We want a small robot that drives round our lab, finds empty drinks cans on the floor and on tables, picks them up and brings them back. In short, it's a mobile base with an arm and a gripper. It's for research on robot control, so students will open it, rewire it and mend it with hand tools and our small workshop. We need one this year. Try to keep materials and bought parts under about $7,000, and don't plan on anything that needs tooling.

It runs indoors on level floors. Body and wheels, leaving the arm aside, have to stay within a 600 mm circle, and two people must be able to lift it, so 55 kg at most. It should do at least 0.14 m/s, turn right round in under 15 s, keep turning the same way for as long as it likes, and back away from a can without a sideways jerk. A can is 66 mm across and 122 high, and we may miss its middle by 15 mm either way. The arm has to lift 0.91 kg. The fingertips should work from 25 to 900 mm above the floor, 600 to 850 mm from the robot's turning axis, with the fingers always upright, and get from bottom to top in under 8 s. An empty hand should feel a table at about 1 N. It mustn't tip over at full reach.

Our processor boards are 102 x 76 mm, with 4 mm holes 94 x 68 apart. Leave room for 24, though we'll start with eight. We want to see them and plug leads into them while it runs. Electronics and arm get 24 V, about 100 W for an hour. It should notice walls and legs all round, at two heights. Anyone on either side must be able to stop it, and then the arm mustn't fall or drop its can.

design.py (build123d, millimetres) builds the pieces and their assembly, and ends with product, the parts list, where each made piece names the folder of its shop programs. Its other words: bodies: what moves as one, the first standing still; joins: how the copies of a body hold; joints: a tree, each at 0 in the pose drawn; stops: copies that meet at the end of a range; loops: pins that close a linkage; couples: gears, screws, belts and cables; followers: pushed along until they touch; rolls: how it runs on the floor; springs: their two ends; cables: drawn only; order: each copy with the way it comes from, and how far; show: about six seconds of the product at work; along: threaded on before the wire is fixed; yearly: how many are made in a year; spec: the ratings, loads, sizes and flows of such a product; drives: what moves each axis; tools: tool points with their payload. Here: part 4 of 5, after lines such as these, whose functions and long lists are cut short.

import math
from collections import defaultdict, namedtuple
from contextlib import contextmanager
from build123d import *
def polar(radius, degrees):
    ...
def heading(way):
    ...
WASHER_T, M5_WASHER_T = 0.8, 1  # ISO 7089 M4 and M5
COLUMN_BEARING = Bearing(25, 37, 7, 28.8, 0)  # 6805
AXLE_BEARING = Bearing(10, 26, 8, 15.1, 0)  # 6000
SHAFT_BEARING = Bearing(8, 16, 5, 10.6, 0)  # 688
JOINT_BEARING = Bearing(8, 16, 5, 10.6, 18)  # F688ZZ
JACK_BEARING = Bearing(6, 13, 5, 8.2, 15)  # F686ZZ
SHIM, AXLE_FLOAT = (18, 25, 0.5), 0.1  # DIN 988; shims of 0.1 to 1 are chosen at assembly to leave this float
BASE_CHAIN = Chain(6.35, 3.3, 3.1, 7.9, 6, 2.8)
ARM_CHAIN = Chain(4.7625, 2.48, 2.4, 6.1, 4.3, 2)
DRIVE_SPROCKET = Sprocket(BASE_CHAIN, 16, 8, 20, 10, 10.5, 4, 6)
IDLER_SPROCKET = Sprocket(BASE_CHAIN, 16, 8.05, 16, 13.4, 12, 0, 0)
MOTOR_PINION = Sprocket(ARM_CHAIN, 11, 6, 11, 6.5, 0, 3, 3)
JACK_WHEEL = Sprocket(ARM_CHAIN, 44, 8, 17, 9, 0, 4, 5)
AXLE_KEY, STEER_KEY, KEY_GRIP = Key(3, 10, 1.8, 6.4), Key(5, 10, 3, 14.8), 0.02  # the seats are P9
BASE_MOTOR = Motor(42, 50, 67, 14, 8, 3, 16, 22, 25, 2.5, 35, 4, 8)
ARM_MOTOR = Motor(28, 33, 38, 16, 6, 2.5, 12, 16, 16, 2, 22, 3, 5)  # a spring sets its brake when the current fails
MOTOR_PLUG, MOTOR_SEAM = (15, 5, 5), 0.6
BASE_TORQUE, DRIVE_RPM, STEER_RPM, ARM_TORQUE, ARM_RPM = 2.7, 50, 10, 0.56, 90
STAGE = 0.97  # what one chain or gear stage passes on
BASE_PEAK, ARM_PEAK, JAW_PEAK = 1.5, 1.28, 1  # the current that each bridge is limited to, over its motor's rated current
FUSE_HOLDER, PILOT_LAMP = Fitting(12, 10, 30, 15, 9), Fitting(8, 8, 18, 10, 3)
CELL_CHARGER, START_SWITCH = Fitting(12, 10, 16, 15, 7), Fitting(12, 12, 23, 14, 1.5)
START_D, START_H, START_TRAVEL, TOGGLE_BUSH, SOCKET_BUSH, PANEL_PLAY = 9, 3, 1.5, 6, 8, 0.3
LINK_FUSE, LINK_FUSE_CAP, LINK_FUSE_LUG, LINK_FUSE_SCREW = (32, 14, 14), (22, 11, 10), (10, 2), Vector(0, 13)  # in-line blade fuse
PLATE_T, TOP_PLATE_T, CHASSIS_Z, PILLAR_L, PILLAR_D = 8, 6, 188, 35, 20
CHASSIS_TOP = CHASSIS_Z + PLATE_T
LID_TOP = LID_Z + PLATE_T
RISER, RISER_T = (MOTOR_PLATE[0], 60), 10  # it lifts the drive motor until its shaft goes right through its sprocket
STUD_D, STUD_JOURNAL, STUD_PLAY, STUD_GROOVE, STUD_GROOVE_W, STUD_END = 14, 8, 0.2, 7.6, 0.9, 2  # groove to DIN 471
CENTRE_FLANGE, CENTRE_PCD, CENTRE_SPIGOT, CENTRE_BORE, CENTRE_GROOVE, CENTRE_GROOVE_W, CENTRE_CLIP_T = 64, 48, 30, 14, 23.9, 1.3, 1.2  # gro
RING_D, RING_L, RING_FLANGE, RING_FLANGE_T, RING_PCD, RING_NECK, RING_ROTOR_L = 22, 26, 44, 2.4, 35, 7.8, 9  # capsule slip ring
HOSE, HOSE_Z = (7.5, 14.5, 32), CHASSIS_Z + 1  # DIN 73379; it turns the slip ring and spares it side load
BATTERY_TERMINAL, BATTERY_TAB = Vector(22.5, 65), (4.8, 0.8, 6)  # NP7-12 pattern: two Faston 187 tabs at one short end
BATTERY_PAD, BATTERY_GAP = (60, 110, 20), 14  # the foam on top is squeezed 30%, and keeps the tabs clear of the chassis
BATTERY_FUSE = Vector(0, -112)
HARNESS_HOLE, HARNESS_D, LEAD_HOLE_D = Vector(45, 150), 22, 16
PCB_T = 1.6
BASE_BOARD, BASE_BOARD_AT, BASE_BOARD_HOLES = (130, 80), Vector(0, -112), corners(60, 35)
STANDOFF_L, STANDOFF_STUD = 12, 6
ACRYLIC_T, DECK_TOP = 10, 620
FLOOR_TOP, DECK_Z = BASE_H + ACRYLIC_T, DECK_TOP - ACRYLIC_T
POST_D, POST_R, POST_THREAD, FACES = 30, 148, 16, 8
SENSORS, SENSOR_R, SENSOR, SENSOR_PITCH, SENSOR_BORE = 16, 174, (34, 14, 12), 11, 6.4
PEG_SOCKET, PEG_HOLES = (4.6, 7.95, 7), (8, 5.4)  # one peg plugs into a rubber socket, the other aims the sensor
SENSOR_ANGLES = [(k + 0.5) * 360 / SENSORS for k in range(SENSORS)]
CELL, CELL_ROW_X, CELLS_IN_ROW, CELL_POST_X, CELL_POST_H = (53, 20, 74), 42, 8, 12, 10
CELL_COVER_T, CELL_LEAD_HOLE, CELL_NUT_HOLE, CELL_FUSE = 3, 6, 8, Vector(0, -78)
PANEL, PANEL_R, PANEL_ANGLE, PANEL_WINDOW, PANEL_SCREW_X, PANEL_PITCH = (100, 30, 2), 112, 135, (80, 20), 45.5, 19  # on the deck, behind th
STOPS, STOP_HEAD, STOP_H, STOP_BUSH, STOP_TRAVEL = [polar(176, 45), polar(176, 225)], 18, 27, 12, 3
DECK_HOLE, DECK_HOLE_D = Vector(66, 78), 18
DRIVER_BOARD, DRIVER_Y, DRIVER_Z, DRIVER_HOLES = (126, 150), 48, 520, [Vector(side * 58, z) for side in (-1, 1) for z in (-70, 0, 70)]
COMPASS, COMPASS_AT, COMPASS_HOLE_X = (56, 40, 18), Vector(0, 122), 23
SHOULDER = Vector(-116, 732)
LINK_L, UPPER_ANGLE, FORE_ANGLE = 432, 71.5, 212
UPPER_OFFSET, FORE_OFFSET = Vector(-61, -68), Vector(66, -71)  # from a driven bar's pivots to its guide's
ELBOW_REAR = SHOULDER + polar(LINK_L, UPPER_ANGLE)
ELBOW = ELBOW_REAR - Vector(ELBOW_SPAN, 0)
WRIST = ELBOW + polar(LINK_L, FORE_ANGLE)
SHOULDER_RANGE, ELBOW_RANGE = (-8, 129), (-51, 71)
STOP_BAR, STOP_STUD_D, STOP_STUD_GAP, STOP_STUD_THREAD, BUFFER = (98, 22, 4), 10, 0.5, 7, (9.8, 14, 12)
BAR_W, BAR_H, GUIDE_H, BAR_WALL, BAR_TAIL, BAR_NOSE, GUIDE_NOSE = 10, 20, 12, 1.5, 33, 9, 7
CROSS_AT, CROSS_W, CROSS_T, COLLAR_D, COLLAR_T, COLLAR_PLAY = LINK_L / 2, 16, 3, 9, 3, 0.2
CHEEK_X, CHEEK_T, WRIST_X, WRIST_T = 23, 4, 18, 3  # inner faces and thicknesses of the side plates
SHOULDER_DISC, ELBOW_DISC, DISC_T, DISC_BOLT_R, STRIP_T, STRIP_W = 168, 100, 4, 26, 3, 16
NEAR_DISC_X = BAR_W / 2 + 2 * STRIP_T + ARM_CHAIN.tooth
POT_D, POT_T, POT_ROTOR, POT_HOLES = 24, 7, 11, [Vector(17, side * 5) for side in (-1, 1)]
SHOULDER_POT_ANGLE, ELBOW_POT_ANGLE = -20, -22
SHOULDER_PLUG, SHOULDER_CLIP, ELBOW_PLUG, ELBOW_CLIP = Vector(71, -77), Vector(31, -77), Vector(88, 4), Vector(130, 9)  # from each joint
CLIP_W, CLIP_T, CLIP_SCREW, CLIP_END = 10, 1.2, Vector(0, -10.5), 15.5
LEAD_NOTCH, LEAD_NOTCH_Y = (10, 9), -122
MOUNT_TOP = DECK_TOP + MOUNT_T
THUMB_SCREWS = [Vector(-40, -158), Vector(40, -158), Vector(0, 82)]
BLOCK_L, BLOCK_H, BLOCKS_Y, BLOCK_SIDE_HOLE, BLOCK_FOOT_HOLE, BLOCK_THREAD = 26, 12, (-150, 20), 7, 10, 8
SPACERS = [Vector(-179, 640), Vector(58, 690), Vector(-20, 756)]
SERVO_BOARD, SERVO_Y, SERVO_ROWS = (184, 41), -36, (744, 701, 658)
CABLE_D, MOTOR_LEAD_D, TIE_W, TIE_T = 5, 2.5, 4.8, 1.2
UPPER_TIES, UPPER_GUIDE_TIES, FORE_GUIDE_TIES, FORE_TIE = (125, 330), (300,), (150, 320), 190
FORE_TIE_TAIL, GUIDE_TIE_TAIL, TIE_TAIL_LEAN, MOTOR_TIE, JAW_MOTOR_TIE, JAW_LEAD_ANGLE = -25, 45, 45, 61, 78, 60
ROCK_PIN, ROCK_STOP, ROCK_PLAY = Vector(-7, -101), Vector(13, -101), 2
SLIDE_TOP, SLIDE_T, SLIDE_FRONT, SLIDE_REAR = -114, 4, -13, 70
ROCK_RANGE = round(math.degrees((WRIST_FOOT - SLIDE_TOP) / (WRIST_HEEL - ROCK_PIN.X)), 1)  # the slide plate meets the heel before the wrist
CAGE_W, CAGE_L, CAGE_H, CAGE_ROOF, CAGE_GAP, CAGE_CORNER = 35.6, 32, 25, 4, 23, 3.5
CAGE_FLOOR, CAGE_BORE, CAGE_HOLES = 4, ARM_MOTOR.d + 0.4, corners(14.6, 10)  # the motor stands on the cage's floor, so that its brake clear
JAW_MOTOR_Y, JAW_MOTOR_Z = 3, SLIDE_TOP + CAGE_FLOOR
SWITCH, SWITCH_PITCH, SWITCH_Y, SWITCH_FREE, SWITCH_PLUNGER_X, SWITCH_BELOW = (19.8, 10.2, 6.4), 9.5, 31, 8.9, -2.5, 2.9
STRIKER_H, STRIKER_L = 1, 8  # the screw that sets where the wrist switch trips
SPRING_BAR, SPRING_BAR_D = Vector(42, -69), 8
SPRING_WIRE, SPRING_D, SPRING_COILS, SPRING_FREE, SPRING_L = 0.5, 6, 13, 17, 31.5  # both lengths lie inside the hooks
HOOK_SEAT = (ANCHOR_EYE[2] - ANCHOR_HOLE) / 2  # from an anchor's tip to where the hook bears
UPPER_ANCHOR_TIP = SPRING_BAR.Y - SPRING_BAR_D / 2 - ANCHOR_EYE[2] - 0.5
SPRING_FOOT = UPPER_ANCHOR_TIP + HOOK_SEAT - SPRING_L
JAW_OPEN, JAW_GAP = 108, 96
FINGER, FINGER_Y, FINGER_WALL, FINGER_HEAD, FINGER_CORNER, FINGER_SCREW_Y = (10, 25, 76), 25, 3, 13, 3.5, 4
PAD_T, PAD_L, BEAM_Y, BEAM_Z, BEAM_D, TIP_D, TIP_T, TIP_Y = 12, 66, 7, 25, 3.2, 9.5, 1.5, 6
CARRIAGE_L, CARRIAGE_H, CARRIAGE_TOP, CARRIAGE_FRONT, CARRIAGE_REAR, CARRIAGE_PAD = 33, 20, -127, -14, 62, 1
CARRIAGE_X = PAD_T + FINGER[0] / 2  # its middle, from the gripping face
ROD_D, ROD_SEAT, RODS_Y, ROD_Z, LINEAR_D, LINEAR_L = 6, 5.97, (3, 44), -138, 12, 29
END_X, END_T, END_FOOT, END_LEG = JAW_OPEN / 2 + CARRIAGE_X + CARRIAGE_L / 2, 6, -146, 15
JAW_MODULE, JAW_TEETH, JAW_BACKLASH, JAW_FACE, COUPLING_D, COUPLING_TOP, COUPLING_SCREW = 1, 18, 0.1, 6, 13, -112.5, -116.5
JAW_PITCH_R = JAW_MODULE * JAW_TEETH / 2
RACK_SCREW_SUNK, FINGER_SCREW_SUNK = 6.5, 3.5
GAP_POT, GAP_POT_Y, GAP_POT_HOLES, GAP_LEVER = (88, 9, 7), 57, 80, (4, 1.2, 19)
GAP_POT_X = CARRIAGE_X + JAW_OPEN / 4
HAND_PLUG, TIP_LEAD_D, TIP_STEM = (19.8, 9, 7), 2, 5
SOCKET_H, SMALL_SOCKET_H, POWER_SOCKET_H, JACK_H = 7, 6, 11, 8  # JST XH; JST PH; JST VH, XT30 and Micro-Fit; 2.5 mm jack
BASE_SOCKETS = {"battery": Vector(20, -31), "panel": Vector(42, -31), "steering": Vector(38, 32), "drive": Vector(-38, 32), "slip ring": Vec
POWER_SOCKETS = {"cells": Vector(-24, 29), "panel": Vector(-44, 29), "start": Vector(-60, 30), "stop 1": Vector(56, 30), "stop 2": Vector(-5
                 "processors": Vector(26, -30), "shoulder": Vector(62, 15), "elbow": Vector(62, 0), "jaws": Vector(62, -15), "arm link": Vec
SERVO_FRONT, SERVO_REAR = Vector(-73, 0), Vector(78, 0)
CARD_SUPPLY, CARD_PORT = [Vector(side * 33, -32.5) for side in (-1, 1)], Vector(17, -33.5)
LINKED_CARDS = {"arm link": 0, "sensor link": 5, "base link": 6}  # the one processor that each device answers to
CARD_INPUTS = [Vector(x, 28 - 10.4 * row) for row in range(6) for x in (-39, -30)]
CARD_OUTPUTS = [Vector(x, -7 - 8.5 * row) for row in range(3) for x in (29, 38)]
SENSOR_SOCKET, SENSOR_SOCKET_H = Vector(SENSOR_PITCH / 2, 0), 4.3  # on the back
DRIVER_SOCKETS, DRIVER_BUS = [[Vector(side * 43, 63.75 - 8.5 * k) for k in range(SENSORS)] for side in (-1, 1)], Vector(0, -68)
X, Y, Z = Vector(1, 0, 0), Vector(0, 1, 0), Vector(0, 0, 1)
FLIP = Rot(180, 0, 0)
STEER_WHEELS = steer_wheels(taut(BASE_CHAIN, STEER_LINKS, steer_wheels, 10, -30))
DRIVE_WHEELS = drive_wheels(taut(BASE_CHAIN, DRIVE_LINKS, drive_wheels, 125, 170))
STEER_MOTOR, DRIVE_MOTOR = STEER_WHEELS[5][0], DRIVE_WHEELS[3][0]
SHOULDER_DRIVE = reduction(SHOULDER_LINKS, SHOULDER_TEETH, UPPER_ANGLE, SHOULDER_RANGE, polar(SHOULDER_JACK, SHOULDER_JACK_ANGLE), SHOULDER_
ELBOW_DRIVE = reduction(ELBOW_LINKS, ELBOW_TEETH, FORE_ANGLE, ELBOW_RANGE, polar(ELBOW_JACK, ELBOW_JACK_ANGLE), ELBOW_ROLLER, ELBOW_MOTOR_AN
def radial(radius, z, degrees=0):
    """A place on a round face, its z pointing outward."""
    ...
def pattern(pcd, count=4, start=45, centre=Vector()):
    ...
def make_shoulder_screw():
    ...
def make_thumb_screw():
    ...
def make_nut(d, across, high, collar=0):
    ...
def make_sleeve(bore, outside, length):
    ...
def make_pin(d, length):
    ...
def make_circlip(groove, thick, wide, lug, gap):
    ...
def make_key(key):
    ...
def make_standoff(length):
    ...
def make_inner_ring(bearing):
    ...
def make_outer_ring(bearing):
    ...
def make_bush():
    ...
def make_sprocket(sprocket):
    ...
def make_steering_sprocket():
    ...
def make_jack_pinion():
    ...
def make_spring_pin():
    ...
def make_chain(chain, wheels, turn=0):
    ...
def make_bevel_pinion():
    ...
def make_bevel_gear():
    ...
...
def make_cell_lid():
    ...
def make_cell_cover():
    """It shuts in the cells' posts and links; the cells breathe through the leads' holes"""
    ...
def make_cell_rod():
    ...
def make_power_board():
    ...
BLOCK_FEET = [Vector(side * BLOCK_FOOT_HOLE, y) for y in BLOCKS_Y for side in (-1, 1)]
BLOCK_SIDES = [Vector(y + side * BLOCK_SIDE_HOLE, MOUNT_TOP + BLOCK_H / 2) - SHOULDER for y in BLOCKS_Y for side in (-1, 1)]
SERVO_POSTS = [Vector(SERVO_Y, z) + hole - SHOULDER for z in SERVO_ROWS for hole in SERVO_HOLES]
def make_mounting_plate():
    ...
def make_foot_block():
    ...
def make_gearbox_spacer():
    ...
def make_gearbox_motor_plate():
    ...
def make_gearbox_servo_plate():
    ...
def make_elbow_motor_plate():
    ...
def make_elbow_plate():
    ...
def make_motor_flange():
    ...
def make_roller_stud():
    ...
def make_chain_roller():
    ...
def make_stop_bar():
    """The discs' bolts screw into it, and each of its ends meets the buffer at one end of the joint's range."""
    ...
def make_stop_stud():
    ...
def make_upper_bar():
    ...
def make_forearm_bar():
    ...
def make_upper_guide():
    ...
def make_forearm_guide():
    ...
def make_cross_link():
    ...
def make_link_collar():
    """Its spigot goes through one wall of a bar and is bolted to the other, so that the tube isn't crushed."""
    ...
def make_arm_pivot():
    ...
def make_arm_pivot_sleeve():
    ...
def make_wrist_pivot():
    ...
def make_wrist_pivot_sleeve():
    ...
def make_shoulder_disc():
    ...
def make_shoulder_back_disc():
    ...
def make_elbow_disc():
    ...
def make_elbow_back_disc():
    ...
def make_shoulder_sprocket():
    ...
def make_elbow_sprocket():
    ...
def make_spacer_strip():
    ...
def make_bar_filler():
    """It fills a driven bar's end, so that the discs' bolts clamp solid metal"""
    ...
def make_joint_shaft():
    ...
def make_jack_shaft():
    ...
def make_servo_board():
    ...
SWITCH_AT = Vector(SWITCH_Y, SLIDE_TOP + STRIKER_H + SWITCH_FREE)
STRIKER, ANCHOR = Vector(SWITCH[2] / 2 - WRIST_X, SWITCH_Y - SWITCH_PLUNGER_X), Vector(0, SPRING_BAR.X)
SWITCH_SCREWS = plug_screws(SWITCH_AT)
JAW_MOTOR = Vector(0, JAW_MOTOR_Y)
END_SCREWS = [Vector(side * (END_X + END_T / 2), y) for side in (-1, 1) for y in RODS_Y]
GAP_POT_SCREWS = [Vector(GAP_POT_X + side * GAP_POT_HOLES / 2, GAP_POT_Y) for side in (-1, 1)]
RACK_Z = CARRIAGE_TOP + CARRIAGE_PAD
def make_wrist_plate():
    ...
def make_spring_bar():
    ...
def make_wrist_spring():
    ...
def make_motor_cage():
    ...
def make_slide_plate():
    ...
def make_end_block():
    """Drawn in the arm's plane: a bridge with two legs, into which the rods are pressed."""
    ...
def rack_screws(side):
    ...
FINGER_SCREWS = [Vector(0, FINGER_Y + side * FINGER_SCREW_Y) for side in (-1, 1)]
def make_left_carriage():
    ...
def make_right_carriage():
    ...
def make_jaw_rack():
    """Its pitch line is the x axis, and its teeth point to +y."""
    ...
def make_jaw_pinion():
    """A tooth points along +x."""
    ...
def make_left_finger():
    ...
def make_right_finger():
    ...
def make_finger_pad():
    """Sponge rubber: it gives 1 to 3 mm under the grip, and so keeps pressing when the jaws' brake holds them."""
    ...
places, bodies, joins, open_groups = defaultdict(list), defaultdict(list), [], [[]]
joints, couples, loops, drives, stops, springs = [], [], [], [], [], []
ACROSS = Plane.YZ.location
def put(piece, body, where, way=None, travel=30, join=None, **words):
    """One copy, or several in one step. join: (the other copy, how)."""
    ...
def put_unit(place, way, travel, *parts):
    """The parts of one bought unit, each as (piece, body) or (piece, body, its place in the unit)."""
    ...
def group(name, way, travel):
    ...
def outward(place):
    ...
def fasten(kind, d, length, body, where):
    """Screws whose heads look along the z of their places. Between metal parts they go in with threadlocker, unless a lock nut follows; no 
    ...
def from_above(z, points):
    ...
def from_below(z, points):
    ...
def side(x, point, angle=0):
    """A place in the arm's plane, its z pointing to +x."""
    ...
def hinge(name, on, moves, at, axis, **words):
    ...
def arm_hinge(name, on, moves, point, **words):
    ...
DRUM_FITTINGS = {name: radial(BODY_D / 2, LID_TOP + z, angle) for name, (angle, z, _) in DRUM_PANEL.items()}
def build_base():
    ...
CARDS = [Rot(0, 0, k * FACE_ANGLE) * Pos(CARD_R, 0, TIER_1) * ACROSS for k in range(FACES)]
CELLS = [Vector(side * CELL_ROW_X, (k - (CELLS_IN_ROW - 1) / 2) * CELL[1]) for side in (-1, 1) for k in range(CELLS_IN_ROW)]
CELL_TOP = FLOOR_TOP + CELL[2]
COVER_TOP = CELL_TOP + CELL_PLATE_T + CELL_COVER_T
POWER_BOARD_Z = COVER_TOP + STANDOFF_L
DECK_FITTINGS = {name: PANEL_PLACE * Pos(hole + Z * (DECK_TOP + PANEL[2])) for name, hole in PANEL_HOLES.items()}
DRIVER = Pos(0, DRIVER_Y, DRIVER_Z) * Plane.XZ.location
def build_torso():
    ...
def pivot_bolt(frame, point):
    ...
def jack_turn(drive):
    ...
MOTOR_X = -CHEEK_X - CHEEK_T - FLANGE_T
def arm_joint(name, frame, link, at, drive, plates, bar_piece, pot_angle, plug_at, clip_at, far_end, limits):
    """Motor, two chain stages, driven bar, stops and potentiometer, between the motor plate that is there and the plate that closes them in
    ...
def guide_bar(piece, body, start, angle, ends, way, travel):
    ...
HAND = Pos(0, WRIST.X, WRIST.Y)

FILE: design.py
JAW_X = JAW_GAP / 2 + CARRIAGE_X


def build_jaw(hand, title, body):
    """hand: 1 for the jaw on +x, -1 for the other."""
    middle = HAND * Pos(hand * JAW_X, 0, 0)
    finger_place = middle * Pos(-hand * FINGER[0] / 2, FINGER_Y, CARRIAGE_TOP - CARRIAGE_H) * Rot(0, 0, 90 - 90 * hand) * ACROSS
    with group(body, X, END_X + CARRIAGE_L - hand * JAW_X):
        block = put(f"{title} carriage", body, middle * Pos(0, 0, CARRIAGE_TOP))
        put("Linear bush", body, [middle * side(-LINEAR_L / 2, Vector(y, ROD_Z)) for y in RODS_Y], X, 35, (block, "glue"))
        rack = put("Jaw rack", body, middle * Pos(0, JAW_MOTOR_Y - hand * JAW_PITCH_R, RACK_Z) * Rot(0, 0, 90 - 90 * hand), Z, 10)
        fasten("Cap", 3, 20, body, [middle * hole for hole in from_below(CARRIAGE_TOP - CARRIAGE_H + RACK_SCREW_SUNK, rack_screws(hand))])
        with group(f"{body} finger", -Z, 10):
            channel = put(f"{title} finger", body, finger_place)
            put("Beam emitter" if hand > 0 else "Beam detector", body, finger_place * Pos(hand * BEAM_Y, BEAM_Z - FINGER[2], FINGER_WALL) * FLIP, X * hand, 15, (channel, "glue"))
            put("Tip switch", body, [finger_place * Pos(end * TIP_Y, -FINGER[2], FINGER[0] / 2) * Rot(90, 0, 0) for end in (-1, 1)], -Z, 8, (channel, "glue"))
            put("Finger pad", body, HAND * side(hand * (JAW_GAP + PAD_T) / 2, Vector(FINGER_Y, CARRIAGE_TOP - CARRIAGE_H - FINGER[2])), -X * hand, 10, (channel, "glue"))
        fasten("Cap", 3, 25, body, [middle * hole for hole in from_above(CARRIAGE_TOP - FINGER_SCREW_SUNK, FINGER_SCREWS)])
    return block, rack

def build_hand():
    turn = math.degrees(JAW_X % (math.pi * JAW_MODULE) / JAW_PITCH_R) - 90
    axis, under = HAND * Pos(JAW_MOTOR), SLIDE_TOP - SLIDE_T
    with group("hand", -Z, 100):
        put("Motor cage", "hand", axis * Pos(0, 0, SLIDE_TOP))
        motor = put_unit(axis * Pos(0, 0, JAW_MOTOR_Z) * FLIP, Z, 40, ("Braked gearmotor", "hand"), ("Braked gearmotor shaft", "jaw motor", Rot(0, 0, -turn)))
        fasten("Sunk", 3, 8, "hand", [axis * hole for hole in from_below(SLIDE_TOP, pattern(ARM_MOTOR.pcd))])
        put("Motor tie", "hand", axis * Pos(0, 0, JAW_MOTOR_Z + JAW_MOTOR_TIE) * Rot(0, 0, JAW_LEAD_ANGLE), join=(motor[0], "tie"), in_place="tied")
        pinion = put("Jaw pinion", "jaw motor", axis * Pos(0, 0, RACK_Z) * Rot(0, 0, turn), -Z, 20)
        fasten("Set", 4, 4, "jaw motor", [axis * radial(ARM_MOTOR.flat + 4, COUPLING_SCREW, turn)])
        slide_plate = put("Slide plate", "hand", HAND * Pos(0, 0, SLIDE_TOP), -Z, 15)
        fasten("Sunk", 3, 10, "hand", [axis * hole for hole in from_below(under, CAGE_HOLES)])
        _, lever = put_unit(HAND * Pos(GAP_POT_X, GAP_POT_Y, SLIDE_TOP), Z, 25, ("Gap potentiometer", "hand"), ("Gap potentiometer lever", "left jaw", Pos(JAW_X - GAP_POT_X, 0, 0)))
        fasten("Sunk", 3, 8, "hand", [HAND * hole for hole in from_below(under, GAP_POT_SCREWS)])
        fasten("Set", 3, STRIKER_L, "hand", [HAND * hole for hole in from_below(SLIDE_TOP + STRIKER_H - STRIKER_L, [STRIKER])])
        put("Spring anchor", "hand", HAND * Pos(ANCHOR + Z * (SPRING_FOOT + HOOK_SEAT)), Z, 15)
        put("Nut M3", "hand", [HAND * hole for hole in from_below(under, [STRIKER, ANCHOR])], -Z, 10)
        with group("slide", -Z, 20):
            right_block = put("End block", "hand", HAND * side(-END_X - END_T, Vector()))
            rods = put("Guide rod", "hand", [HAND * side(-END_X - END_T, Vector(y, ROD_Z)) for y in RODS_Y], X, 10, (right_block, "press"))
            _, right_rack = build_jaw(-1, "Right", "right jaw")
            left_carriage, left_rack = build_jaw(1, "Left", "left jaw")
            left_block = put("End block", "hand", HAND * side(END_X, Vector()), X, 10)
            joins.extend([rod_name, left_block, "press"] for rod_name in rods)
        joins.append([lever, left_carriage, "press"])
        fasten("Button", 3, 10, "hand", [HAND * hole for hole in from_above(SLIDE_TOP, END_SCREWS)])
    for hand, turn in ((-1, FLIP), (1, Pos())):
        _, stop_pin = put("Shoulder screw", "hand", [side(hand * CAGE_W / 2, WRIST + at) * turn for at in (ROCK_PIN, ROCK_STOP)], X * hand, 12)
    hook = HAND * Pos(ANCHOR + Z * SPRING_FOOT)
    spring = put("Wrist spring", "wrist", hook, path=[[0, 8, 0], [0, 0, -2], [0, 40, 0]])
    springs.append({"copy": spring, "from": ["hand", list(hook.position)], "to": ["wrist", list(hook.position + Z * SPRING_L)]})
    arm_hinge("wrist rock", "wrist", "hand", WRIST + ROCK_PIN, range=[0, ROCK_RANGE])
    hinge("jaw motor", "hand", "jaw motor", axis.position, Z)
    jaw_range = [-JAW_GAP / 2, (JAW_OPEN - JAW_GAP) / 2]
    for name, body, way in (("jaws", "left jaw", X), ("right jaw", "right jaw", -X)):
        joints.append({"name": name, "type": "slide", "on": "hand", "moves": body, "at": list((HAND * Pos(0, RODS_Y[0], ROD_Z)).position), "axis": list(way), "range": jaw_range})
    couples.append({"follows": "jaw motor", "drive": "jaws", "ratio": math.degrees(1 / JAW_PITCH_R), "between": [pinion, left_rack]})
    couples.append({"follows": "right jaw", "drive": "jaw motor", "ratio": math.radians(JAW_PITCH_R), "between": [right_rack, pinion]})
    stops.extend([{"joint": "wrist rock", "at": at, "between": [copy, "Wrist plate-1"]} for at, copy in ((0, stop_pin), (ROCK_RANGE, slide_plate))])
    stops.append({"joint": "jaws", "at": jaw_range[1], "between": [left_carriage, left_block]})
    stops.append({"joint": "jaws", "at": jaw_range[0], "between": ["Finger pad-1", "Finger pad-2"]})
    force = ARM_TORQUE * STAGE / JAW_PITCH_R * 1000 / 2
    drives.append({"joint": "jaws", "by": motor, "rated": round(force), "peak": round(JAW_PEAK * force), "speed": round(math.radians(6 * ARM_RPM) * JAW_PITCH_R), "brake": True})


def build_arm():
    outside, wrist_outside = CHEEK_X + CHEEK_T, WRIST_X + WRIST_T
    arm_hinge("shoulder", "turret", "upper arm", SHOULDER, range=list(SHOULDER_RANGE), after={"elbow": 20})  # the reach guard lets it right down only with the forearm lowered
    arm_hinge("elbow level", "upper arm", "elbow bracket", ELBOW_REAR)
    arm_hinge("elbow", "elbow bracket", "forearm", ELBOW, range=list(ELBOW_RANGE), after={"shoulder": 50})  # this is the range between its stops; in use the reach guard ends the fold sooner, and keeps the hand off the torso
    arm_hinge("wrist level", "forearm", "wrist", WRIST)
    with group("arm", Z, 20):
        motor_plate = put("Gearbox motor plate", "turret", side(-outside, SHOULDER))
        put("Foot block", "turret", [Pos(0, y, MOUNT_TOP) for y in BLOCKS_Y], X)
        put("Gearbox spacer", "turret", [side(-CHEEK_X, at) for at in SPACERS], X)
        side_screws = [SHOULDER + hole for hole in BLOCK_SIDES] + SPACERS
        fasten("Button", 4, 10, "turret", [side(-outside, at) * FLIP for at in side_screws])
        upper_bar = arm_joint("shoulder", "turret", "upper arm", SHOULDER, SHOULDER_DRIVE, (motor_plate, "Gearbox servo plate"), "Upper bar", SHOULDER_POT_ANGLE, SHOULDER_PLUG, SHOULDER_CLIP,
                              ("elbow bracket", "Arm pivot"), SHOULDER_RANGE)
        fasten("Button", 4, 10, "turret", [side(outside, at) for at in side_screws])
        put("Mounting plate", "turret", Pos(0, 0, DECK_TOP), -Z)
        fasten("Sunk", 4, 16, "turret", from_below(DECK_TOP, BLOCK_FEET))
        with group("elbow", polar(1, UPPER_ANGLE).X * Y + polar(1, UPPER_ANGLE).Y * Z, 110):
            motor_plate = put("Elbow motor plate", "elbow bracket", side(-outside, ELBOW))
            fore_bar = arm_joint("elbow", "elbow bracket", "forearm", ELBOW, ELBOW_DRIVE, (motor_plate, "Elbow plate"), "Forearm bar", ELBOW_POT_ANGLE, ELBOW_PLUG, ELBOW_CLIP,
                                 ("wrist", "Wrist pivot"), ELBOW_RANGE)
        pivot_bolt("elbow bracket", ELBOW_REAR)
        upper_guide = guide_bar("Upper guide", "upper guide", SHOULDER + UPPER_OFFSET, UPPER_ANGLE, (("turret", "Arm pivot"), ("elbow bracket", "Arm pivot")), Vector(0, -1, -0.2).normalized(), 70)
        pivot_bolt("turret", SHOULDER + UPPER_OFFSET)
        pivot_bolt("elbow bracket", ELBOW_REAR + UPPER_OFFSET)
        fore_guide = guide_bar("Forearm guide", "forearm guide", ELBOW + FORE_OFFSET, FORE_ANGLE, (("elbow bracket", "Arm pivot"), ("wrist", "Wrist pivot")), Vector(0, -1, -0.6).normalized(), 40)
        pivot_bolt("elbow bracket", ELBOW + FORE_OFFSET)
        top = ELBOW + polar(CROSS_AT, FORE_ANGLE)
        ends, behind = ((top, "forearm"), (top + FORE_OFFSET, "forearm guide")), -BAR_W / 2 - COLLAR_T - CROSS_T - COLLAR_PLAY
        for at, body in ends:
            fasten("Button", 4, 25, body, [side(BAR_W / 2, at)])
            put("Link collar", body, side(-BAR_W / 2, at) * FLIP, -X, 20)
        put("Cross link", "cross link", side(behind + COLLAR_PLAY / 2, top, heading(FORE_OFFSET)), -X, 20)
        for at, body in ends:
            put("Washer M4", body, side(behind, at) * FLIP, -X, 15)
            put("Lock nut M4", body, side(behind - WASHER_T, at) * FLIP, -X, 15)
        arm_hinge("cross link", "forearm", "cross link", top)
        loops.append({"between": ["cross link", "forearm guide"], "at": [0, ends[1][0].X, ends[1][0].Y], "axis": list(X)})
        with group("wrist plug", X, 20):
            put("Wrist plate", "wrist", side(WRIST_X, WRIST))
            put("Hand plug", "wrist", side(WRIST_X, WRIST + SWITCH_AT, 180) * FLIP, -X, 10)
            fasten("Cap", 2, 10, "wrist", [side(WRIST_X - HAND_PLUG[2], WRIST + at) * FLIP for at in SWITCH_SCREWS])
            put("Spring bar", "wrist", side(-WRIST_X, WRIST + SPRING_BAR), -X, 10)
            put("Spring anchor", "wrist", HAND * Pos(ANCHOR + Z * UPPER_ANCHOR_TIP) * FLIP, -Z, 15)
            fasten("Button", 3, 8, "wrist", [side(wrist_outside, WRIST + SPRING_BAR)])
        fasten("Cap", 4, 50, "wrist", [side(wrist_outside, at) for at in (WRIST, WRIST + FORE_OFFSET)])
        with group("wrist switch", -X, 20):
            put("Wrist plate", "wrist", side(-wrist_outside, WRIST))
            _, plunger = put_unit(side(-WRIST_X, WRIST + SWITCH_AT, 180), X, 10, ("Wrist switch", "wrist"), ("Wrist switch plunger", "wrist switch plunger"))
            fasten("Cap", 2, 10, "wrist", [side(SWITCH[2] - WRIST_X, WRIST + at) for at in SWITCH_SCREWS])
        put("Lock nut M4", "wrist", [side(-wrist_outside, at) * FLIP for at in (WRIST, WRIST + FORE_OFFSET)], -X, 12)
        fasten("Button", 3, 8, "wrist", [side(-wrist_outside, WRIST + SPRING_BAR) * FLIP])
        joints.append({"name": "wrist switch", "type": "slide", "on": "wrist", "moves": "wrist switch plunger", "at": list(side(0, WRIST + SWITCH_AT).position), "axis": list(Z), "range": [0, 1]})
        build_hand()
        put("Standoff M3x12", "turret", [side(outside, SHOULDER + at) for at in SERVO_POSTS], X, 10)
        put("Servo board", "turret", [side(outside + STANDOFF_L, Vector(SERVO_Y, z)) for z in SERVO_ROWS], X, 10)
        fasten("Button", 3, 6, "turret", [side(outside + STANDOFF_L + PCB_T, SHOULDER + at) for at in SERVO_POSTS])
        for piece, bar, body, start, angle, stations in (("Bar tie", upper_bar, "upper arm", SHOULDER, UPPER_ANGLE, UPPER_TIES), ("Guide tie", upper_guide, "upper guide", SHOULDER + UPPER_OFFSET, UPPER_ANGLE, UPPER_GUIDE_TIES),
                                                         ("Guide tie", fore_guide, "forearm guide", ELBOW + FORE_OFFSET, FORE_ANGLE, FORE_GUIDE_TIES[:1]),
                                                         ("Uncut guide tie", fore_guide, "forearm guide", ELBOW + FORE_OFFSET, FORE_ANGLE, FORE_GUIDE_TIES[1:]), ("Uncut bar tie", fore_bar, "forearm", ELBOW, FORE_ANGLE, [FORE_TIE])):
            put(piece, body, [side(0, start, angle) * Pos(along, 0, 0) * ACROSS for along in stations], join=(bar, "tie"), in_place="tied")
    put("Washer M5", "turret", from_above(MOUNT_TOP, THUMB_SCREWS), Z, 10)
    put("Thumb screw", "turret", from_above(MOUNT_TOP + M5_WASHER_T, THUMB_SCREWS), Z, 18)


build_base()
build_torso()
build_arm()


# Supply rails
#   Base, 24 V 1.1 A, 1.7 A peak: two gel batteries in series, with a 7.5 A fuse in their link, through the drum's 5 A fuse and switch. The drum's socket charges them.
#   Base, 5 V 1 A: step-down module on the base board, for its controller and both encoders.
#   Torso, 24 V 4 A: sixteen silver-zinc cells in series, with a 7.5 A fuse between their rows, through the deck panel's 5 A fuse and switch. The panel's socket charges them.
#   Torso, 5 V 3 A: step-down converter on the power board, for processors, infrared driver and compass. Each servo board has its own 5 V module.
#   No plug fits a socket of another voltage, nor one charger the other's socket.
# Loads, each with its driver or input and its cable
#   Drive motor (0.85 A, limited to 1.28 A) and steering motor (0.2 A, 0.3 A) with their encoders: two 3.6 A bridges on the base board, a six-core lead each.
#   Shoulder and elbow motors (0.5 A, limited to 0.64 A) with their brakes (0.1 A) and potentiometers: a 3.6 A bridge and a brake output on each servo board, a grey lead to each joint plug.
#   Jaw motor, limited to its rated 0.5 A so that it may stall on a can, with its brake (0.1 A) and potentiometer: the third servo board, through the hand's lead and the hand plug.
#   Break beam, four tip switches, wrist switch: inputs of the jaw servo board, through the same lead.
#   32 infrared sensors: the infrared driver board, a four-core lead each. Compass: a lead to the power board. Pilot lamp: the drum's switch.
#   The processors share only their supply. They talk over patch leads, and base, arm and sensors each answer to one of them over a private line.
#   Two stop buttons: in series with the coils of the power board's two force-guided relays. These hold themselves in once the start button is pressed, unless one has welded,
#   and feed the servos through a soft start, and the base board's two relays through the slip ring. A stop cuts all five motors: drive and steering are each
#   shorted through a resistor, and the brakes of shoulder, elbow and jaws set. The jaws' brake keeps the sponge pads squeezed, so the load stays in the hand.
#   After a start each servo keeps its brake set, and its set point at the measured position, until its processor arms it. It goes back to that state
#   0.2 s after the processor's last beat, or after 0.45 s of stall.
#   Reach guard: the shoulder's and elbow's set points come to four comparators on the power board, through each servo's six-core supply lead. Beyond the angles of GUARD,
#   940 mm from the turning axis, both servos refuse any command that would move the hand further out, whatever the processor asks.
#   Past GUARD's fold they refuse any command that would bend the two links further, so that the hand stays 158 mm from the torso.

cables = []
GREY, DARK, WHITE, RED = "light grey rubber", "black rubber", "white rubber", "red rubber"


def cable(d, finish, *stretches):
    """Each stretch is a body and its points; a point is (place, direction), or a place that the cable sweeps through."""
    points = [(body, *(point if isinstance(point, tuple) else (point, None))) for body, *some in stretches for point in some]
    through = []
    for (_, before, _), (body, at, way), (_, after, _) in zip(points[:1] + points, points, points[1:] + points[-1:]):
        way = way or (at - before + after - at)
        through.append([body, [round(v, 2) for v in at], [round(v, 3) for v in way.normalized()]])
    cables.append({"d": d, "finish": finish, "through": through})


def backward(points):
    return [(point[0], -point[1]) if isinstance(point, tuple) else point for point in reversed(points)]


def plug(board, socket, high=SOCKET_H):
    """A cable's start: out of a socket on a board."""
    return (board * Pos(socket + Z * (PCB_T + high))).position, outward(board)


def arch(start, end, rise):
    """From one plug over to another that looks the same way."""
    (a, out), (b, other) = start, end
    up, span = (out + other).normalized(), (b - a).normalized()
    return [start, (a + (out + span) * rise, span), (b + (other - span) * rise, span), (b, -other)] if (b - a).length > 3 * rise else [start, ((a + b) / 2 + up * rise, span), (b, -other)]


def lay_base_cables():
    board = Pos(BASE_BOARD_AT + Z * (LID_TOP + STANDOFF_L))
    socket = lambda name, high=POWER_SOCKET_H: plug(board, BASE_SOCKETS[name], high)
    tab, level = CHASSIS_Z - BATTERY_GAP + BATTERY_TAB[2], socket("battery")[0].Z
    for terminal, finish in zip(terminals(1), (RED, DARK)):
        cable(3, finish, ("base", (terminal + Z * tab, Z), *arch((terminal + Z * level, Z), socket("battery"), 24)))
    for terminal, hand in zip(terminals(-1), (1, -1)):
        cable(3, RED, ("base", (terminal + Z * (tab - 1), -X * hand), (BATTERY_FUSE + Vector(hand * LINK_FUSE[0] / 2, 0, CHASSIS_Z - LINK_FUSE[2] / 2), -X * hand)))
    for name, deep in (("switch", 16.5), ("charger", 13), ("fuse", FUSE_HOLDER.deep), ("lamp", PILOT_LAMP.deep)):  # the panel's wires all run to its plug
        start, end = (DRUM_FITTINGS[name] * Pos(0, 0, -deep)).position, socket("panel")
        middle = (start + end[0]) / 2
        cable(3, DARK, ("base", (start, -outward(DRUM_FITTINGS[name])), (Vector(middle.X, middle.Y + 10, level + 20), end[0] - start), *backward([end])))
    plug_z = CHASSIS_TOP - BASE_MOTOR.gear - BASE_MOTOR.can - BASE_MOTOR.tail - MOTOR_PLUG[2]
    for name, start, d, angle, round_hub in (("steering", STEER_MOTOR + Z * plug_z, 5, 340, 70), ("drive", DRIVE_MOTOR + Z * (plug_z + RISER_T), 5, 220, -65), ("slip ring", Z * (CHASSIS_Z - RING_L), 4, 100, 55)):
        hole, end = HARNESS_HOLE + polar(4, angle), socket(name, SMALL_SOCKET_H if name == "slip ring" else POWER_SOCKET_H)
        away = Vector(hole.X - start.X, hole.Y - start.Y).normalized()
        cable(d, GREY, ("base", (start, -Z), (start + (away - Z) * 24, away), (hole + Z * (CHASSIS_Z - 15), Z), (hole + Z * (LID_TOP + 8), Z), (hole + Vector((round_hub - hole.X) / 4, -30, 272), Vector((round_hub - hole.X) / 100, -1)),
                        (Vector(round_hub, 0, 275), -Y), (end[0] + Vector((round_hub - end[0].X) / 3, 20, 20), Vector((end[0].X - round_hub) / 55, -1)), *backward([end])))


def lay_torso_cables():
    power = Pos(0, 0, POWER_BOARD_Z)
    socket = lambda name, high=SOCKET_H: plug(power, POWER_SOCKETS[name], high)
    pole = lambda row, k, outer: CELLS[row * CELLS_IN_ROW + k] + Vector((2 * row - 1) * (2 * outer - 1) * CELL_POST_X, 0, CELL_TOP + CELL_POST_H - 2)
    for row in (0, 1):
        for k in range(CELLS_IN_ROW - 1):
            cable(3, RED, ("turret", pole(row, k, k % 2 == 0), pole(row, k + 1, k % 2 == 0)))
        start, end = pole(row, CELLS_IN_ROW - 1, False), socket("cells", POWER_SOCKET_H)
        cable(3, (DARK, RED)[row], ("turret", (start + Z * 2, Z), *arch((Vector(start.X, start.Y, end[0].Z - 4), Z), end, 14)))
        start, inward = pole(row, 0, False), X * (1 - 2 * row)
        cable(3, RED, ("turret", (start + Z * 2, Z), (Vector(start.X, start.Y, COVER_TOP + 1), Z), (CELL_FUSE + Z * (COVER_TOP + LINK_FUSE[2] - 3) - inward * LINK_FUSE[0] / 2, inward)))
    for name, deep in (("charger", CELL_CHARGER.deep), ("fuse", FUSE_HOLDER.deep), ("switch", 15 + PANEL[2]), ("start", START_SWITCH.deep)):  # the panel's wires all run to its two plugs
        start, end = DECK_FITTINGS[name].position - Z * deep, socket("start", SMALL_SOCKET_H) if name == "start" else socket("panel", POWER_SOCKET_H)
        cable(3, DARK, ("turret", (start, -Z), (Vector(start.X, start.Y, DECK_Z - 40), -Z), Vector(-84, 62, 500), Vector(end[0].X - 20, 35, 448), *backward([end])))
    end, between = socket("slip ring", SMALL_SOCKET_H), COVER_TOP + STANDOFF_L / 2
    cable(3, GREY, ("turret", (Z * (CHASSIS_Z + RING_ROTOR_L), Z), (Z * (CELL_TOP + CELL_POST_H), Z), (Vector(0, -12, between), -Y), (Vector(0, -40, between), -Y), *arch((Vector(0, -52, end[0].Z), Z), end, 12)))
    for k, at in enumerate(STOPS, 1):
        end = socket(f"stop {k}", SMALL_SOCKET_H)
        cable(3, GREY, ("turret", (at + Z * (DECK_TOP - 28), -Z), at * 0.8 + Z * 545, Vector(1.3 * end[0].X, 1.3 * end[0].Y, 470), *backward([end])))
    cable(3, DARK, ("turret", (COMPASS_AT + Z * (DECK_Z - COMPASS[2]), -Z), Vector(4, 105, 490), (Vector(8, DRIVER_Y + 5, 437), -Y), *backward([socket("compass")])))
    cable(4, GREY, ("turret", plug(DRIVER, DRIVER_BUS), (Vector(8, 18, 452), Vector(1, -0.6, -0.1)), (Vector(27, 20, 442), Vector(0.5, 0.6, -0.7)), *backward([socket("infrared")])))
    for column, hand in zip(DRIVER_SOCKETS, (-1, 1)):
        angles = sorted((angle for angle in SENSOR_ANGLES if hand * polar(1, angle).X > 0), key=lambda angle: -polar(1, angle).Y)
        for (upper, angle), at in zip([(upper, angle) for upper in (True, False) for angle in angles], column):
            end, z = plug(DRIVER, at, SMALL_SOCKET_H), DECK_Z - SENSOR[1] / 2 if upper else FLOOR_TOP + SENSOR[1] / 2
            inward, ahead = -polar(1, angle), end[0] + Vector(hand * 6, -20)
            points = [(Vector(SENSOR_R - PCB_T - SENSOR_SOCKET_H, (1 - 2 * upper) * SENSOR_SOCKET.X, z).rotate(Axis.Z, angle), inward)]
            points += [(polar(142, angle) + Z * (z - 18), inward - Z)] if upper else [(polar(146, angle) + Z * (z + 22), Z), (polar(140, angle) + Z * 420, Z + inward * 0.3)]
            if inward.Y < 0:
                points += [Vector(hand * 72, 92, ahead.Z - 12)] * (inward.Y < -0.9) + [(Vector(hand * 78, 38, ahead.Z - 6), -Y)] * (inward.Y < -0.3) + [(ahead + X * hand * 8, -X * hand)]
            else:
                points += [Vector(polar(105, angle).X, min(polar(105, angle).Y, -30), ahead.Z - 22), ahead - Y * 4]
            cable(3, DARK, ("turret", *points, *backward([end])))
    for name, first in (("processors", plug(CARDS[-1], CARD_SUPPLY[1])), *[(name, plug(CARDS[k], CARD_PORT)) for name, k in LINKED_CARDS.items()]):
        feed, (at, out) = socket(name), first
        cable(3, DARK, ("turret", feed, (feed[0] + out * 24 + Z * 20, out), (at + Z * 98 - out * 10, out), (at + out * 34 + Z * 45, -Z), (at + out * 14, -out), *backward([first])))
    for card, following in zip(CARDS[:0:-1], CARDS[-2::-1]):
        cable(3, DARK, ("turret", *arch(plug(card, CARD_SUPPLY[0]), plug(following, CARD_SUPPLY[1]), 18)))
    for k, card in enumerate(CARDS):
        start, end = plug(card, CARD_OUTPUTS[k % 2], JACK_H), plug(CARDS[(k + 1) % FACES], CARD_INPUTS[2 * (k % 3) + 1], JACK_H)
        cable(2.5, WHITE, ("turret", *arch(start, end, 28)))
    for k, row in zip(LINKED_CARDS.values(), (3, 4, 3)):  # a neighbour suppresses or inhibits each processor that works a device
        cable(2.5, WHITE, ("turret", *arch(plug(CARDS[k - 1], CARD_OUTPUTS[3], JACK_H), plug(CARDS[k], CARD_INPUTS[2 * row + 1], JACK_H), 22)))


def on_bar(start, angle, along, x=(BAR_W + CABLE_D) / 2, beside=0):
    """A point beside a bar of the arm, and the bar's direction."""
    at = side(x, start, angle) * Pos(along, beside, 0)
    return at.position, Plane(at).x_dir


def lay_arm_cables():
    power, outside = Pos(0, 0, POWER_BOARD_Z), CHEEK_X + CHEEK_T
    boards = {name: side(outside + STANDOFF_L, Vector(SERVO_Y, z)) for name, z in zip(("shoulder", "elbow", "jaws"), SERVO_ROWS)}
    front = {name: plug(board, SERVO_FRONT) for name, board in boards.items()}
    point = lambda x, at: side(x, at).position
    for k, (name, board) in enumerate(boards.items()):
        start, hole, end = plug(board, SERVO_REAR, POWER_SOCKET_H), DECK_HOLE + polar(4, 90 + 120 * k), plug(power, POWER_SOCKETS[name], POWER_SOCKET_H)
        cable(4, GREY, ("turret", start, (start[0] + Vector(15, 14, -4), Vector(0.3, 1, -0.5)), (hole + Z * (DECK_TOP + 4), -Z), (hole + Z * (DECK_Z - 4), -Z), Vector(92, 60, 520), end[0] + Vector(10, 8, 40), *backward([end])))

    def to_joint_plug(joint, plug_at, clip_at):
        """A joint's lead runs through its clip into its plug."""
        way = math.copysign(1, plug_at.X - clip_at.X)
        return [*[(point(-outside - CLIP_R, joint + clip_at + Vector(end * way * CLIP_W / 2, 0)), Y * way) for end in (-1, 1)], (point(-outside - CLIP_R, joint + plug_at - Vector(way * HAND_PLUG[0] / 2, 0)), Y * way)]

    def pigtails(body, joint, drive, plug_at):
        """From a joint's plug to its motor and brake, and to its potentiometer."""
        motor, top, tail = joint + drive.motor, -outside - HAND_PLUG[2], MOTOR_X - ARM_MOTOR.gear - ARM_MOTOR.can - ARM_MOTOR.tail - MOTOR_PLUG[2]
        beside = motor + (plug_at - drive.motor).normalized() * MOTOR_LEAD_R
        cable(MOTOR_LEAD_D, DARK, (body, (point(top, joint + plug_at - Vector(0, 2)), -X), (point(MOTOR_X - MOTOR_TIE + TIE_W, beside), -X), *arch((point(tail, beside), -X), (point(tail, motor), -X), 8)))
        rim = joint + polar(POT_D / 2 - 3, heading(plug_at) + 45 * math.copysign(1, plug_at.Y))
        cable(2, DARK, (body, *arch((point(top, joint + plug_at + Vector(0, 2)), -X), (point(-outside - POT_T, rim), -X), 10)))

    notch = Vector(LEAD_NOTCH_Y, MOUNT_TOP + LEAD_NOTCH[1] / 2)
    cable(CABLE_D, GREY, ("turret", front["shoulder"], (Vector(66, -128, 738), Vector(0.2, -1, -0.6)), Vector(72, -152, 690), (point(72, notch + Vector(-8, 18)), Vector(0, 0.5, -1)), (point(50, notch), -X), (point(-outside - 4, notch), -X),
                          (point(-48, notch + Vector(4, 14)), Vector(0, 0.6, 1)), *to_joint_plug(SHOULDER, SHOULDER_PLUG, SHOULDER_CLIP)))
    pigtails("turret", SHOULDER, SHOULDER_DRIVE, SHOULDER_PLUG)
    bar = (SHOULDER, UPPER_ANGLE)
    cable(CABLE_D, GREY, ("turret", front["elbow"], (Vector(66, -128, 698), -Y), (Vector(48, -150, 714), Vector(-0.6, -0.3, 1))),
          ("upper arm", on_bar(*bar, SHOULDER_DISC / 2 - 4, NEAR_DISC_X + DISC_T + 4), *[on_bar(*bar, along) for along in UPPER_TIES], on_bar(*bar, 360, 8, -18)[0], (on_bar(*bar, 385, -14, -28)[0], on_bar(*bar, 0)[1] * 0.8 - X)),
          ("elbow bracket", (point(-36, ELBOW_REAR + Vector(24, -8)), Vector(-0.1, -0.1, 1)), *to_joint_plug(ELBOW, ELBOW_PLUG, ELBOW_CLIP)))
    pigtails("elbow bracket", ELBOW, ELBOW_DRIVE, ELBOW_PLUG)
    guide, fore = (SHOULDER + UPPER_OFFSET, UPPER_ANGLE), (ELBOW + FORE_OFFSET, FORE_ANGLE)
    inside, plug_top = WRIST_X - HAND_PLUG[2] / 2, SWITCH_AT.Y + HAND_PLUG[1] / 2 + 1
    at_hand = lambda x, y, z: (HAND * Pos(x, y, z)).position
    cable(CABLE_D, GREY, ("turret", front["jaws"], (Vector(65, -128, 655), -Y), (Vector(46, -172, 666), Vector(-0.4, -1, 0.5))),
          ("upper guide", on_bar(*guide, 150, NEAR_DISC_X + DISC_T + 4), on_bar(*guide, 230), *[on_bar(*guide, along) for along in UPPER_GUIDE_TIES], (on_bar(*guide, 340, 15)[0], on_bar(*guide, 0)[1] + X * 0.7)),
          ("elbow bracket", (point(outside + 12, ELBOW + Vector(94, -64)), Vector(-0.2, 0.1, 1)), (point(outside + 12, ELBOW + Vector(76, -42)), -Y), (point(outside + 11, ELBOW + Vector(59, -66)), Vector(0, 0.25, -1))),
          ("forearm guide", on_bar(*fore, 115, NEAR_DISC_X + DISC_T + 4), on_bar(*fore, FORE_GUIDE_TIES[0]), on_bar(*fore, CROSS_AT, 10.5), on_bar(*fore, FORE_GUIDE_TIES[1]), (on_bar(*fore, 350, 8.5, 6)[0], on_bar(*fore, 0)[1] - Z * 1.4)),
          ("wrist", (at_hand(12, 73, -65), Vector(0, -0.7, 0.7)), (at_hand(13, 51, -55), -Y), (at_hand(13, SWITCH_Y, -76), -Z), (at_hand(inside - 1, SWITCH_Y + 3, plug_top), -Z)))
    branch = lambda y: (at_hand(inside, SWITCH_Y + y, plug_top), Z)
    motor_top = JAW_MOTOR_Z + ARM_MOTOR.gear + ARM_MOTOR.can + ARM_MOTOR.tail + MOTOR_PLUG[2] / 2
    tied = JAW_MOTOR + polar(MOTOR_LEAD_R, JAW_LEAD_ANGLE)
    cable(MOTOR_LEAD_D, DARK, ("wrist", branch(-7)), ("hand", (at_hand(tied.X, tied.Y, JAW_MOTOR_Z + JAW_MOTOR_TIE - TIE_W), Z), (at_hand(tied.X, tied.Y, motor_top - 6), Z), (at_hand(MOTOR_PLUG[0] / 2 - 1, JAW_MOTOR_Y + MOTOR_PLUG[1] / 2, motor_top), -Y)))
    cable(1.5, DARK, ("wrist", *arch(branch(-4), (at_hand(SWITCH[2] / 2 - WRIST_X, SWITCH_Y - 8, SWITCH_AT.Y + SWITCH_BELOW + 6.4), Z), 12)))
    rear = (at_hand(inside, SWITCH_Y + HAND_PLUG[0] / 2, SWITCH_AT.Y + 2), Y)
    cable(1.5, DARK, ("wrist", rear), ("hand", (at_hand(inside + 2, GAP_POT_Y - 7, SLIDE_TOP + 15), Y), (at_hand(inside + 4, GAP_POT_Y, SLIDE_TOP + GAP_POT[2]), -Z)))
    tips = CARRIAGE_TOP - CARRIAGE_H - FINGER[2]
    for hand, body in ((1, "left jaw"), (-1, "right jaw")):
        lamp = at_hand(hand * (JAW_X + 1), FINGER_Y + BEAM_Y, tips + BEAM_Z)
        cable(1.5, DARK, ("wrist", rear), ("hand", (at_hand(hand * 6, SLIDE_REAR - 4, SLIDE_TOP + 13), Y), (at_hand(hand * 12, SLIDE_REAR + 6, SLIDE_TOP - 6), -Z)),
              (body, (at_hand(hand * (JAW_X - 8), CARRIAGE_REAR + 4, tips + FINGER[2] - 10), Vector(hand, -0.8)), (at_hand(hand * (JAW_X + 9), FINGER_Y + 12, tips + 52), Vector(0, -0.5, -1)), (lamp, Vector(-hand * 0.5, 0, -1))))
        for end in (-1, 1):
            cable(1, DARK, (body, (lamp, -Z), (at_hand(hand * JAW_X, FINGER_Y + end * TIP_Y, tips + TIP_STEM), -Z)))


lay_base_cables()
lay_torso_cables()
lay_arm_cables()


def copies(name, piece):
    return [place * piece for place in places[name]]


if __name__ == "__main__":
    assembly = Compound(children=[
        *copies("Chassis plate", make_chassis_plate()),  # Chassis plate
        *copies("Lid plate", make_lid_plate()),  # Lid plate
        *copies("Top plate", make_top_plate()),  # Top plate
        *copies("Pillar", make_pillar()),  # Pillar
        *copies("Hanger", make_hanger()),  # Hanger
        *copies("Bumper", make_bumper()),  # Bumper
        *copies("Splice", make_splice()),  # Splice
        *copies("Front drum", make_front_drum()),  # Front drum
        *copies("Rear drum", make_rear_drum()),  # Rear drum
        *copies("Wheel guard", make_wheel_guard()),  # Wheel guard
        *copies("Guard bracket", make_guard_bracket()),  # Guard bracket
        *copies("Battery tray", make_battery_tray()),  # Battery tray
        *copies("Battery pad", make_battery_pad()),  # Battery pad
        *copies("Motor plate", make_motor_plate()),  # Motor plate
        *copies("Motor riser", make_motor_riser()),  # Motor riser
        *copies("Idler stud", make_idler_stud()),  # Idler stud
        *copies("Sprocket seat", make_sprocket_seat()),  # Sprocket seat
        *copies("Bearing hub", make_bearing_hub()),  # Bearing hub
        *copies("Centre shaft", make_centre_shaft()),  # Centre shaft
        *copies("Steering tube", make_steering_tube()),  # Steering tube
        *copies("Power shaft", make_power_shaft()),  # Power shaft
        *copies("Foot housing", make_foot_housing()),  # Foot housing
        *copies("Foot cover", make_foot_cover()),  # Foot cover
        *copies("Axle", make_axle()),  # Axle
        *copies("Wheel", make_wheel()),  # Wheel
        *copies("Tyre", make_tyre()),  # Tyre
        *copies("Base board", make_base_board()),  # Base board
        *copies("Torso floor", make_torso_floor()),  # Torso floor
        *copies("Deck", make_deck()),  # Deck
        *copies("Switch panel", make_switch_panel()),  # Switch panel
        *copies("Post", make_post()),  # Post
        *copies("Processor board", make_processor_board()),  # Processor board
        *copies("Lower sensor housing", make_sensor_housing()),  # Lower sensor housing
        *copies("Upper sensor housing", make_sensor_housing()),  # Upper sensor housing
        *copies("Sensor board", make_sensor_board()),  # Sensor board
        *copies("Infrared driver board", make_driver_board()),  # Infrared driver board

        *copies("Driver rail", make_driver_rail()),  # Driver rail
        *copies("Cell frame", make_cell_frame()),  # Cell frame
        *copies("Cell lid", make_cell_lid()),  # Cell lid
        *copies("Cell cover", make_cell_cover()),  # Cell cover
        *copies("Cell rod", make_cell_rod()),  # Cell rod
        *copies("Power board", make_power_board()),  # Power board
        *copies("Mounting plate", make_mounting_plate()),  # Mounting plate
        *copies("Foot block", make_foot_block()),  # Foot block
        *copies("Gearbox spacer", make_gearbox_spacer()),  # Gearbox spacer
        *copies("Gearbox motor plate", make_gearbox_motor_plate()),  # Gearbox motor plate
        *copies("Gearbox servo plate", make_gearbox_servo_plate()),  # Gearbox servo plate
        *copies("Elbow motor plate", make_elbow_motor_plate()),  # Elbow motor plate
        *copies("Elbow plate", make_elbow_plate()),  # Elbow plate
        *copies("Motor flange", make_motor_flange()),  # Motor flange
        *copies("Roller stud", make_roller_stud()),  # Roller stud
        *copies("Chain roller", make_chain_roller()),  # Chain roller
        *copies("Stop bar", make_stop_bar()),  # Stop bar
        *copies("Stop stud", make_stop_stud()),  # Stop stud
        *copies("Upper bar", make_upper_bar()),  # Upper bar
        *copies("Forearm bar", make_forearm_bar()),  # Forearm bar
        *copies("Upper guide", make_upper_guide()),  # Upper guide
        *copies("Forearm guide", make_forearm_guide()),  # Forearm guide
        *copies("Cross link", make_cross_link()),  # Cross link
        *copies("Link collar", make_link_collar()),  # Link collar
        *copies("Arm pivot", make_arm_pivot()),  # Arm pivot
        *copies("Arm pivot sleeve", make_arm_pivot_sleeve()),  # Arm pivot sleeve
        *copies("Wrist pivot", make_wrist_pivot()),  # Wrist pivot
        *copies("Wrist pivot sleeve", make_wrist_pivot_sleeve()),  # Wrist pivot sleeve
        *copies("Shoulder disc", make_shoulder_disc()),  # Shoulder disc
        *copies("Shoulder back disc", make_shoulder_back_disc()),  # Shoulder back disc
        *copies("Elbow disc", make_elbow_disc()),  # Elbow disc
        *copies("Elbow back disc", make_elbow_back_disc()),  # Elbow back disc
        *copies("Shoulder sprocket", make_shoulder_sprocket()),  # Shoulder sprocket
        *copies("Elbow sprocket", make_elbow_sprocket()),  # Elbow sprocket
        *copies("Spacer strip", make_spacer_strip()),  # Spacer strip
        *copies("Bar filler", make_bar_filler()),  # Bar filler
        *copies("Joint shaft", make_joint_shaft()),  # Joint shaft
        *copies("Jack shaft", make_jack_shaft()),  # Jack shaft
        *copies("Servo board", make_servo_board()),  # Servo board
        *copies("Wrist plate", make_wrist_plate()),  # Wrist plate
        *copies("Spring bar", make_spring_bar()),  # Spring bar
        *copies("Wrist spring", make_wrist_spring()),  # Wrist spring
        *copies("Motor cage", make_motor_cage()),  # Motor cage
        *copies("Slide plate", make_slide_plate()),  # Slide plate
        *copies("End block", make_end_block()),  # End block
        *copies("Left carriage", make_left_carriage()),  # Left carriage
        *copies("Right carriage", make_right_carriage()),  # Right carriage
        *copies("Jaw rack", make_jaw_rack()),  # Jaw rack
        *copies("Jaw pinion", make_jaw_pinion()),  # Jaw pinion
        *copies("Left finger", make_left_finger()),  # Left finger
        *copies("Right finger", make_right_finger()),  # Right finger
        *copies("Finger pad", make_finger_pad()),  # Finger pad
        *copies("Base gearmotor", make_gearmotor(BASE_MOTOR)),  # Base gearmotor
        *copies("Base gearmotor shaft", make_motor_shaft(BASE_MOTOR)),  # Base gearmotor shaft
        *copies("Steering gearmotor", make_gearmotor(BASE_MOTOR)),  # Steering gearmotor
        *copies("Steering gearmotor shaft", make_motor_shaft(BASE_MOTOR)),  # Steering gearmotor shaft
        *copies("Braked gearmotor", make_gearmotor(ARM_MOTOR)),  # Braked gearmotor
        *copies("Braked gearmotor shaft", make_motor_shaft(ARM_MOTOR)),  # Braked gearmotor shaft
        *copies("Drive sprocket", make_sprocket(DRIVE_SPROCKET)),  # Drive sprocket
        *copies("Steering sprocket", make_steering_sprocket()),  # Steering sprocket
        *copies("Idler sprocket", make_sprocket(IDLER_SPROCKET)),  # Idler sprocket
        *copies("Motor pinion", make_sprocket(MOTOR_PINION)),  # Motor pinion
        *copies("Jack sprocket", make_sprocket(JACK_WHEEL)),  # Jack sprocket
        *copies("Jack pinion", make_jack_pinion()),  # Jack pinion
        *copies("Spring pin", make_spring_pin()),  # Spring pin
        *copies("Steering chain", make_chain(BASE_CHAIN, STEER_WHEELS)),  # Steering chain
        *copies("Drive chain", make_chain(BASE_CHAIN, DRIVE_WHEELS)),  # Drive chain
        *copies("Shoulder chain", make_chain(ARM_CHAIN, SHOULDER_DRIVE.main, SHOULDER_DRIVE.turn)),  # Shoulder chain
        *copies("Shoulder motor chain", make_chain(ARM_CHAIN, SHOULDER_DRIVE.first, jack_turn(SHOULDER_DRIVE))),  # Shoulder motor chain
        *copies("Elbow chain", make_chain(ARM_CHAIN, ELBOW_DRIVE.main, ELBOW_DRIVE.turn)),  # Elbow chain
        *copies("Elbow motor chain", make_chain(ARM_CHAIN, ELBOW_DRIVE.first, jack_turn(ELBOW_DRIVE))),  # Elbow motor chain
        *copies("Bevel pinion", make_bevel_pinion()),  # Bevel pinion
        *copies("Bevel gear", make_bevel_gear()),  # Bevel gear
        *copies("Bearing 6805 outer ring", make_outer_ring(COLUMN_BEARING)),  # Bearing 6805 outer ring
        *copies("Bearing 6805 inner ring", make_inner_ring(COLUMN_BEARING)),  # Bearing 6805 inner ring
        *copies("Bearing 6000 outer ring", make_outer_ring(AXLE_BEARING)),  # Bearing 6000 outer ring
        *copies("Bearing 6000 inner ring", make_inner_ring(AXLE_BEARING)),  # Bearing 6000 inner ring
        *copies("Bearing 688 outer ring", make_outer_ring(SHAFT_BEARING)),  # Bearing 688 outer ring
        *copies("Bearing 688 inner ring", make_inner_ring(SHAFT_BEARING)),  # Bearing 688 inner ring
        *copies("Bearing F688 outer ring", make_outer_ring(JOINT_BEARING)),  # Bearing F688 outer ring
        *copies("Bearing F688 inner ring", make_inner_ring(JOINT_BEARING)),  # Bearing F688 inner ring
        *copies("Bearing F686 outer ring", make_outer_ring(JACK_BEARING)),  # Bearing F686 outer ring
        *copies("Bearing F686 inner ring", make_inner_ring(JACK_BEARING)),  # Bearing F686 inner ring
        *copies("Pivot bush", make_bush()),  # Pivot bush
        *copies("Linear bush", make_sleeve(ROD_D + 0.02, LINEAR_D, LINEAR_L)),  # Linear bush
        *copies("Guide rod", make_pin(ROD_D, 2 * (END_X + END_T))),  # Guide rod
        *copies("Shoulder screw", make_shoulder_screw()),  # Shoulder screw
        *copies("Stop buffer", make_sleeve(*BUFFER)),  # Stop buffer
        *copies("Shim ring", make_sleeve(*SHIM)),  # Shim ring
        *copies("Key", make_key(AXLE_KEY)),  # Key
        *copies("Steering key", make_key(STEER_KEY)),  # Steering key
        *copies("Circlip 8", make_circlip(STUD_GROOVE, 0.8, 1.5, 3.2, 1.8)),  # Circlip 8
        *copies("Circlip 25", make_circlip(CENTRE_GROOVE, CENTRE_CLIP_T, 3, 4.4, 4.2)),  # Circlip 25
        *copies("Slip ring", make_slip_ring()),  # Slip ring
        *copies("Slip ring rotor", make_slip_ring_rotor()),  # Slip ring rotor
        *copies("Slip ring hose", make_sleeve(*HOSE)),  # Slip ring hose
        *copies("Gel battery", make_battery()),  # Gel battery
        *copies("Cell", make_cell()),  # Cell
        *copies("Harness grommet", make_grommet(HARNESS_D)),  # Harness grommet
        *copies("Lead grommet", make_grommet(LEAD_HOLE_D)),  # Lead grommet
        *copies("Peg socket", make_sleeve(*PEG_SOCKET)),  # Peg socket
        *copies("Toggle switch", make_toggle_switch()),  # Toggle switch
        *copies("Charging socket", make_charging_socket()),  # Charging socket
        *copies("Cell charging socket", make_cell_charger()),  # Cell charging socket
        *copies("Fuse holder", make_fuse_holder()),  # Fuse holder
        *copies("Battery fuse", make_link_fuse()),  # Battery fuse
        *copies("Pilot lamp", make_pilot_lamp()),  # Pilot lamp
        *copies("Start switch", make_start_switch()),  # Start switch
        *copies("Start button", make_start_button()),  # Start button
        *copies("Stop switch", make_stop_switch()),  # Stop switch
        *copies("Stop knob", make_stop_knob()),  # Stop knob
        *copies("Board support", make_board_support()),  # Board support
        *copies("Bright timer knob", make_timer_knob()),  # Bright timer knob
        *copies("Black timer knob", make_timer_knob()),  # Black timer knob
        *copies("Compass", make_compass()),  # Compass
        *copies("Joint potentiometer", make_joint_pot()),  # Joint potentiometer
        *copies("Joint potentiometer rotor", make_joint_pot_rotor()),  # Joint potentiometer rotor
        *copies("Gap potentiometer", make_gap_pot()),  # Gap potentiometer
        *copies("Gap potentiometer lever", make_gap_pot_lever()),  # Gap potentiometer lever
        *copies("Wrist switch", make_wrist_switch()),  # Wrist switch
        *copies("Wrist switch plunger", make_wrist_switch_plunger()),  # Wrist switch plunger
        *copies("Spring anchor", make_spring_anchor()),  # Spring anchor
        *copies("Hand plug", make_hand_plug()),  # Hand plug
        *copies("Joint plug", make_hand_plug()),  # Joint plug
        *copies("Cable clip", make_cable_clip()),  # Cable clip
        *copies("Beam emitter", make_beam_lamp()),  # Beam emitter
        *copies("Beam detector", make_beam_lamp()),  # Beam detector
        *copies("Tip switch", make_tip_switch()),  # Tip switch
        *copies("Bar tie", make_cable_tie(BAR_H)),  # Bar tie
        *copies("Guide tie", make_cable_tie(GUIDE_H)),  # Guide tie
        *copies("Uncut bar tie", make_cable_tie(BAR_H, FORE_TIE_TAIL, 0)),  # Uncut bar tie
        *copies("Uncut guide tie", make_cable_tie(GUIDE_H, GUIDE_TIE_TAIL)),  # Uncut guide tie
        *copies("Motor tie", make_motor_tie()),  # Motor tie
        *copies("Standoff M3x12", make_standoff(STANDOFF_L)),  # Standoff M3x12
        *copies("Thumb screw", make_thumb_screw()),  # Thumb screw
        *copies("Nut M3", make_nut(3, 5.5, 2.4)),  # Nut M3
        *copies("Lock nut M4", make_nut(4, 7, 3.2, 1.8)),  # Lock nut M4
        *copies("Panel nut M6", make_nut(TOGGLE_BUSH, 8, 2)),  # Panel nut M6
        *copies("Panel nut M8", make_nut(SOCKET_BUSH, 10, 2)),  # Panel nut M8
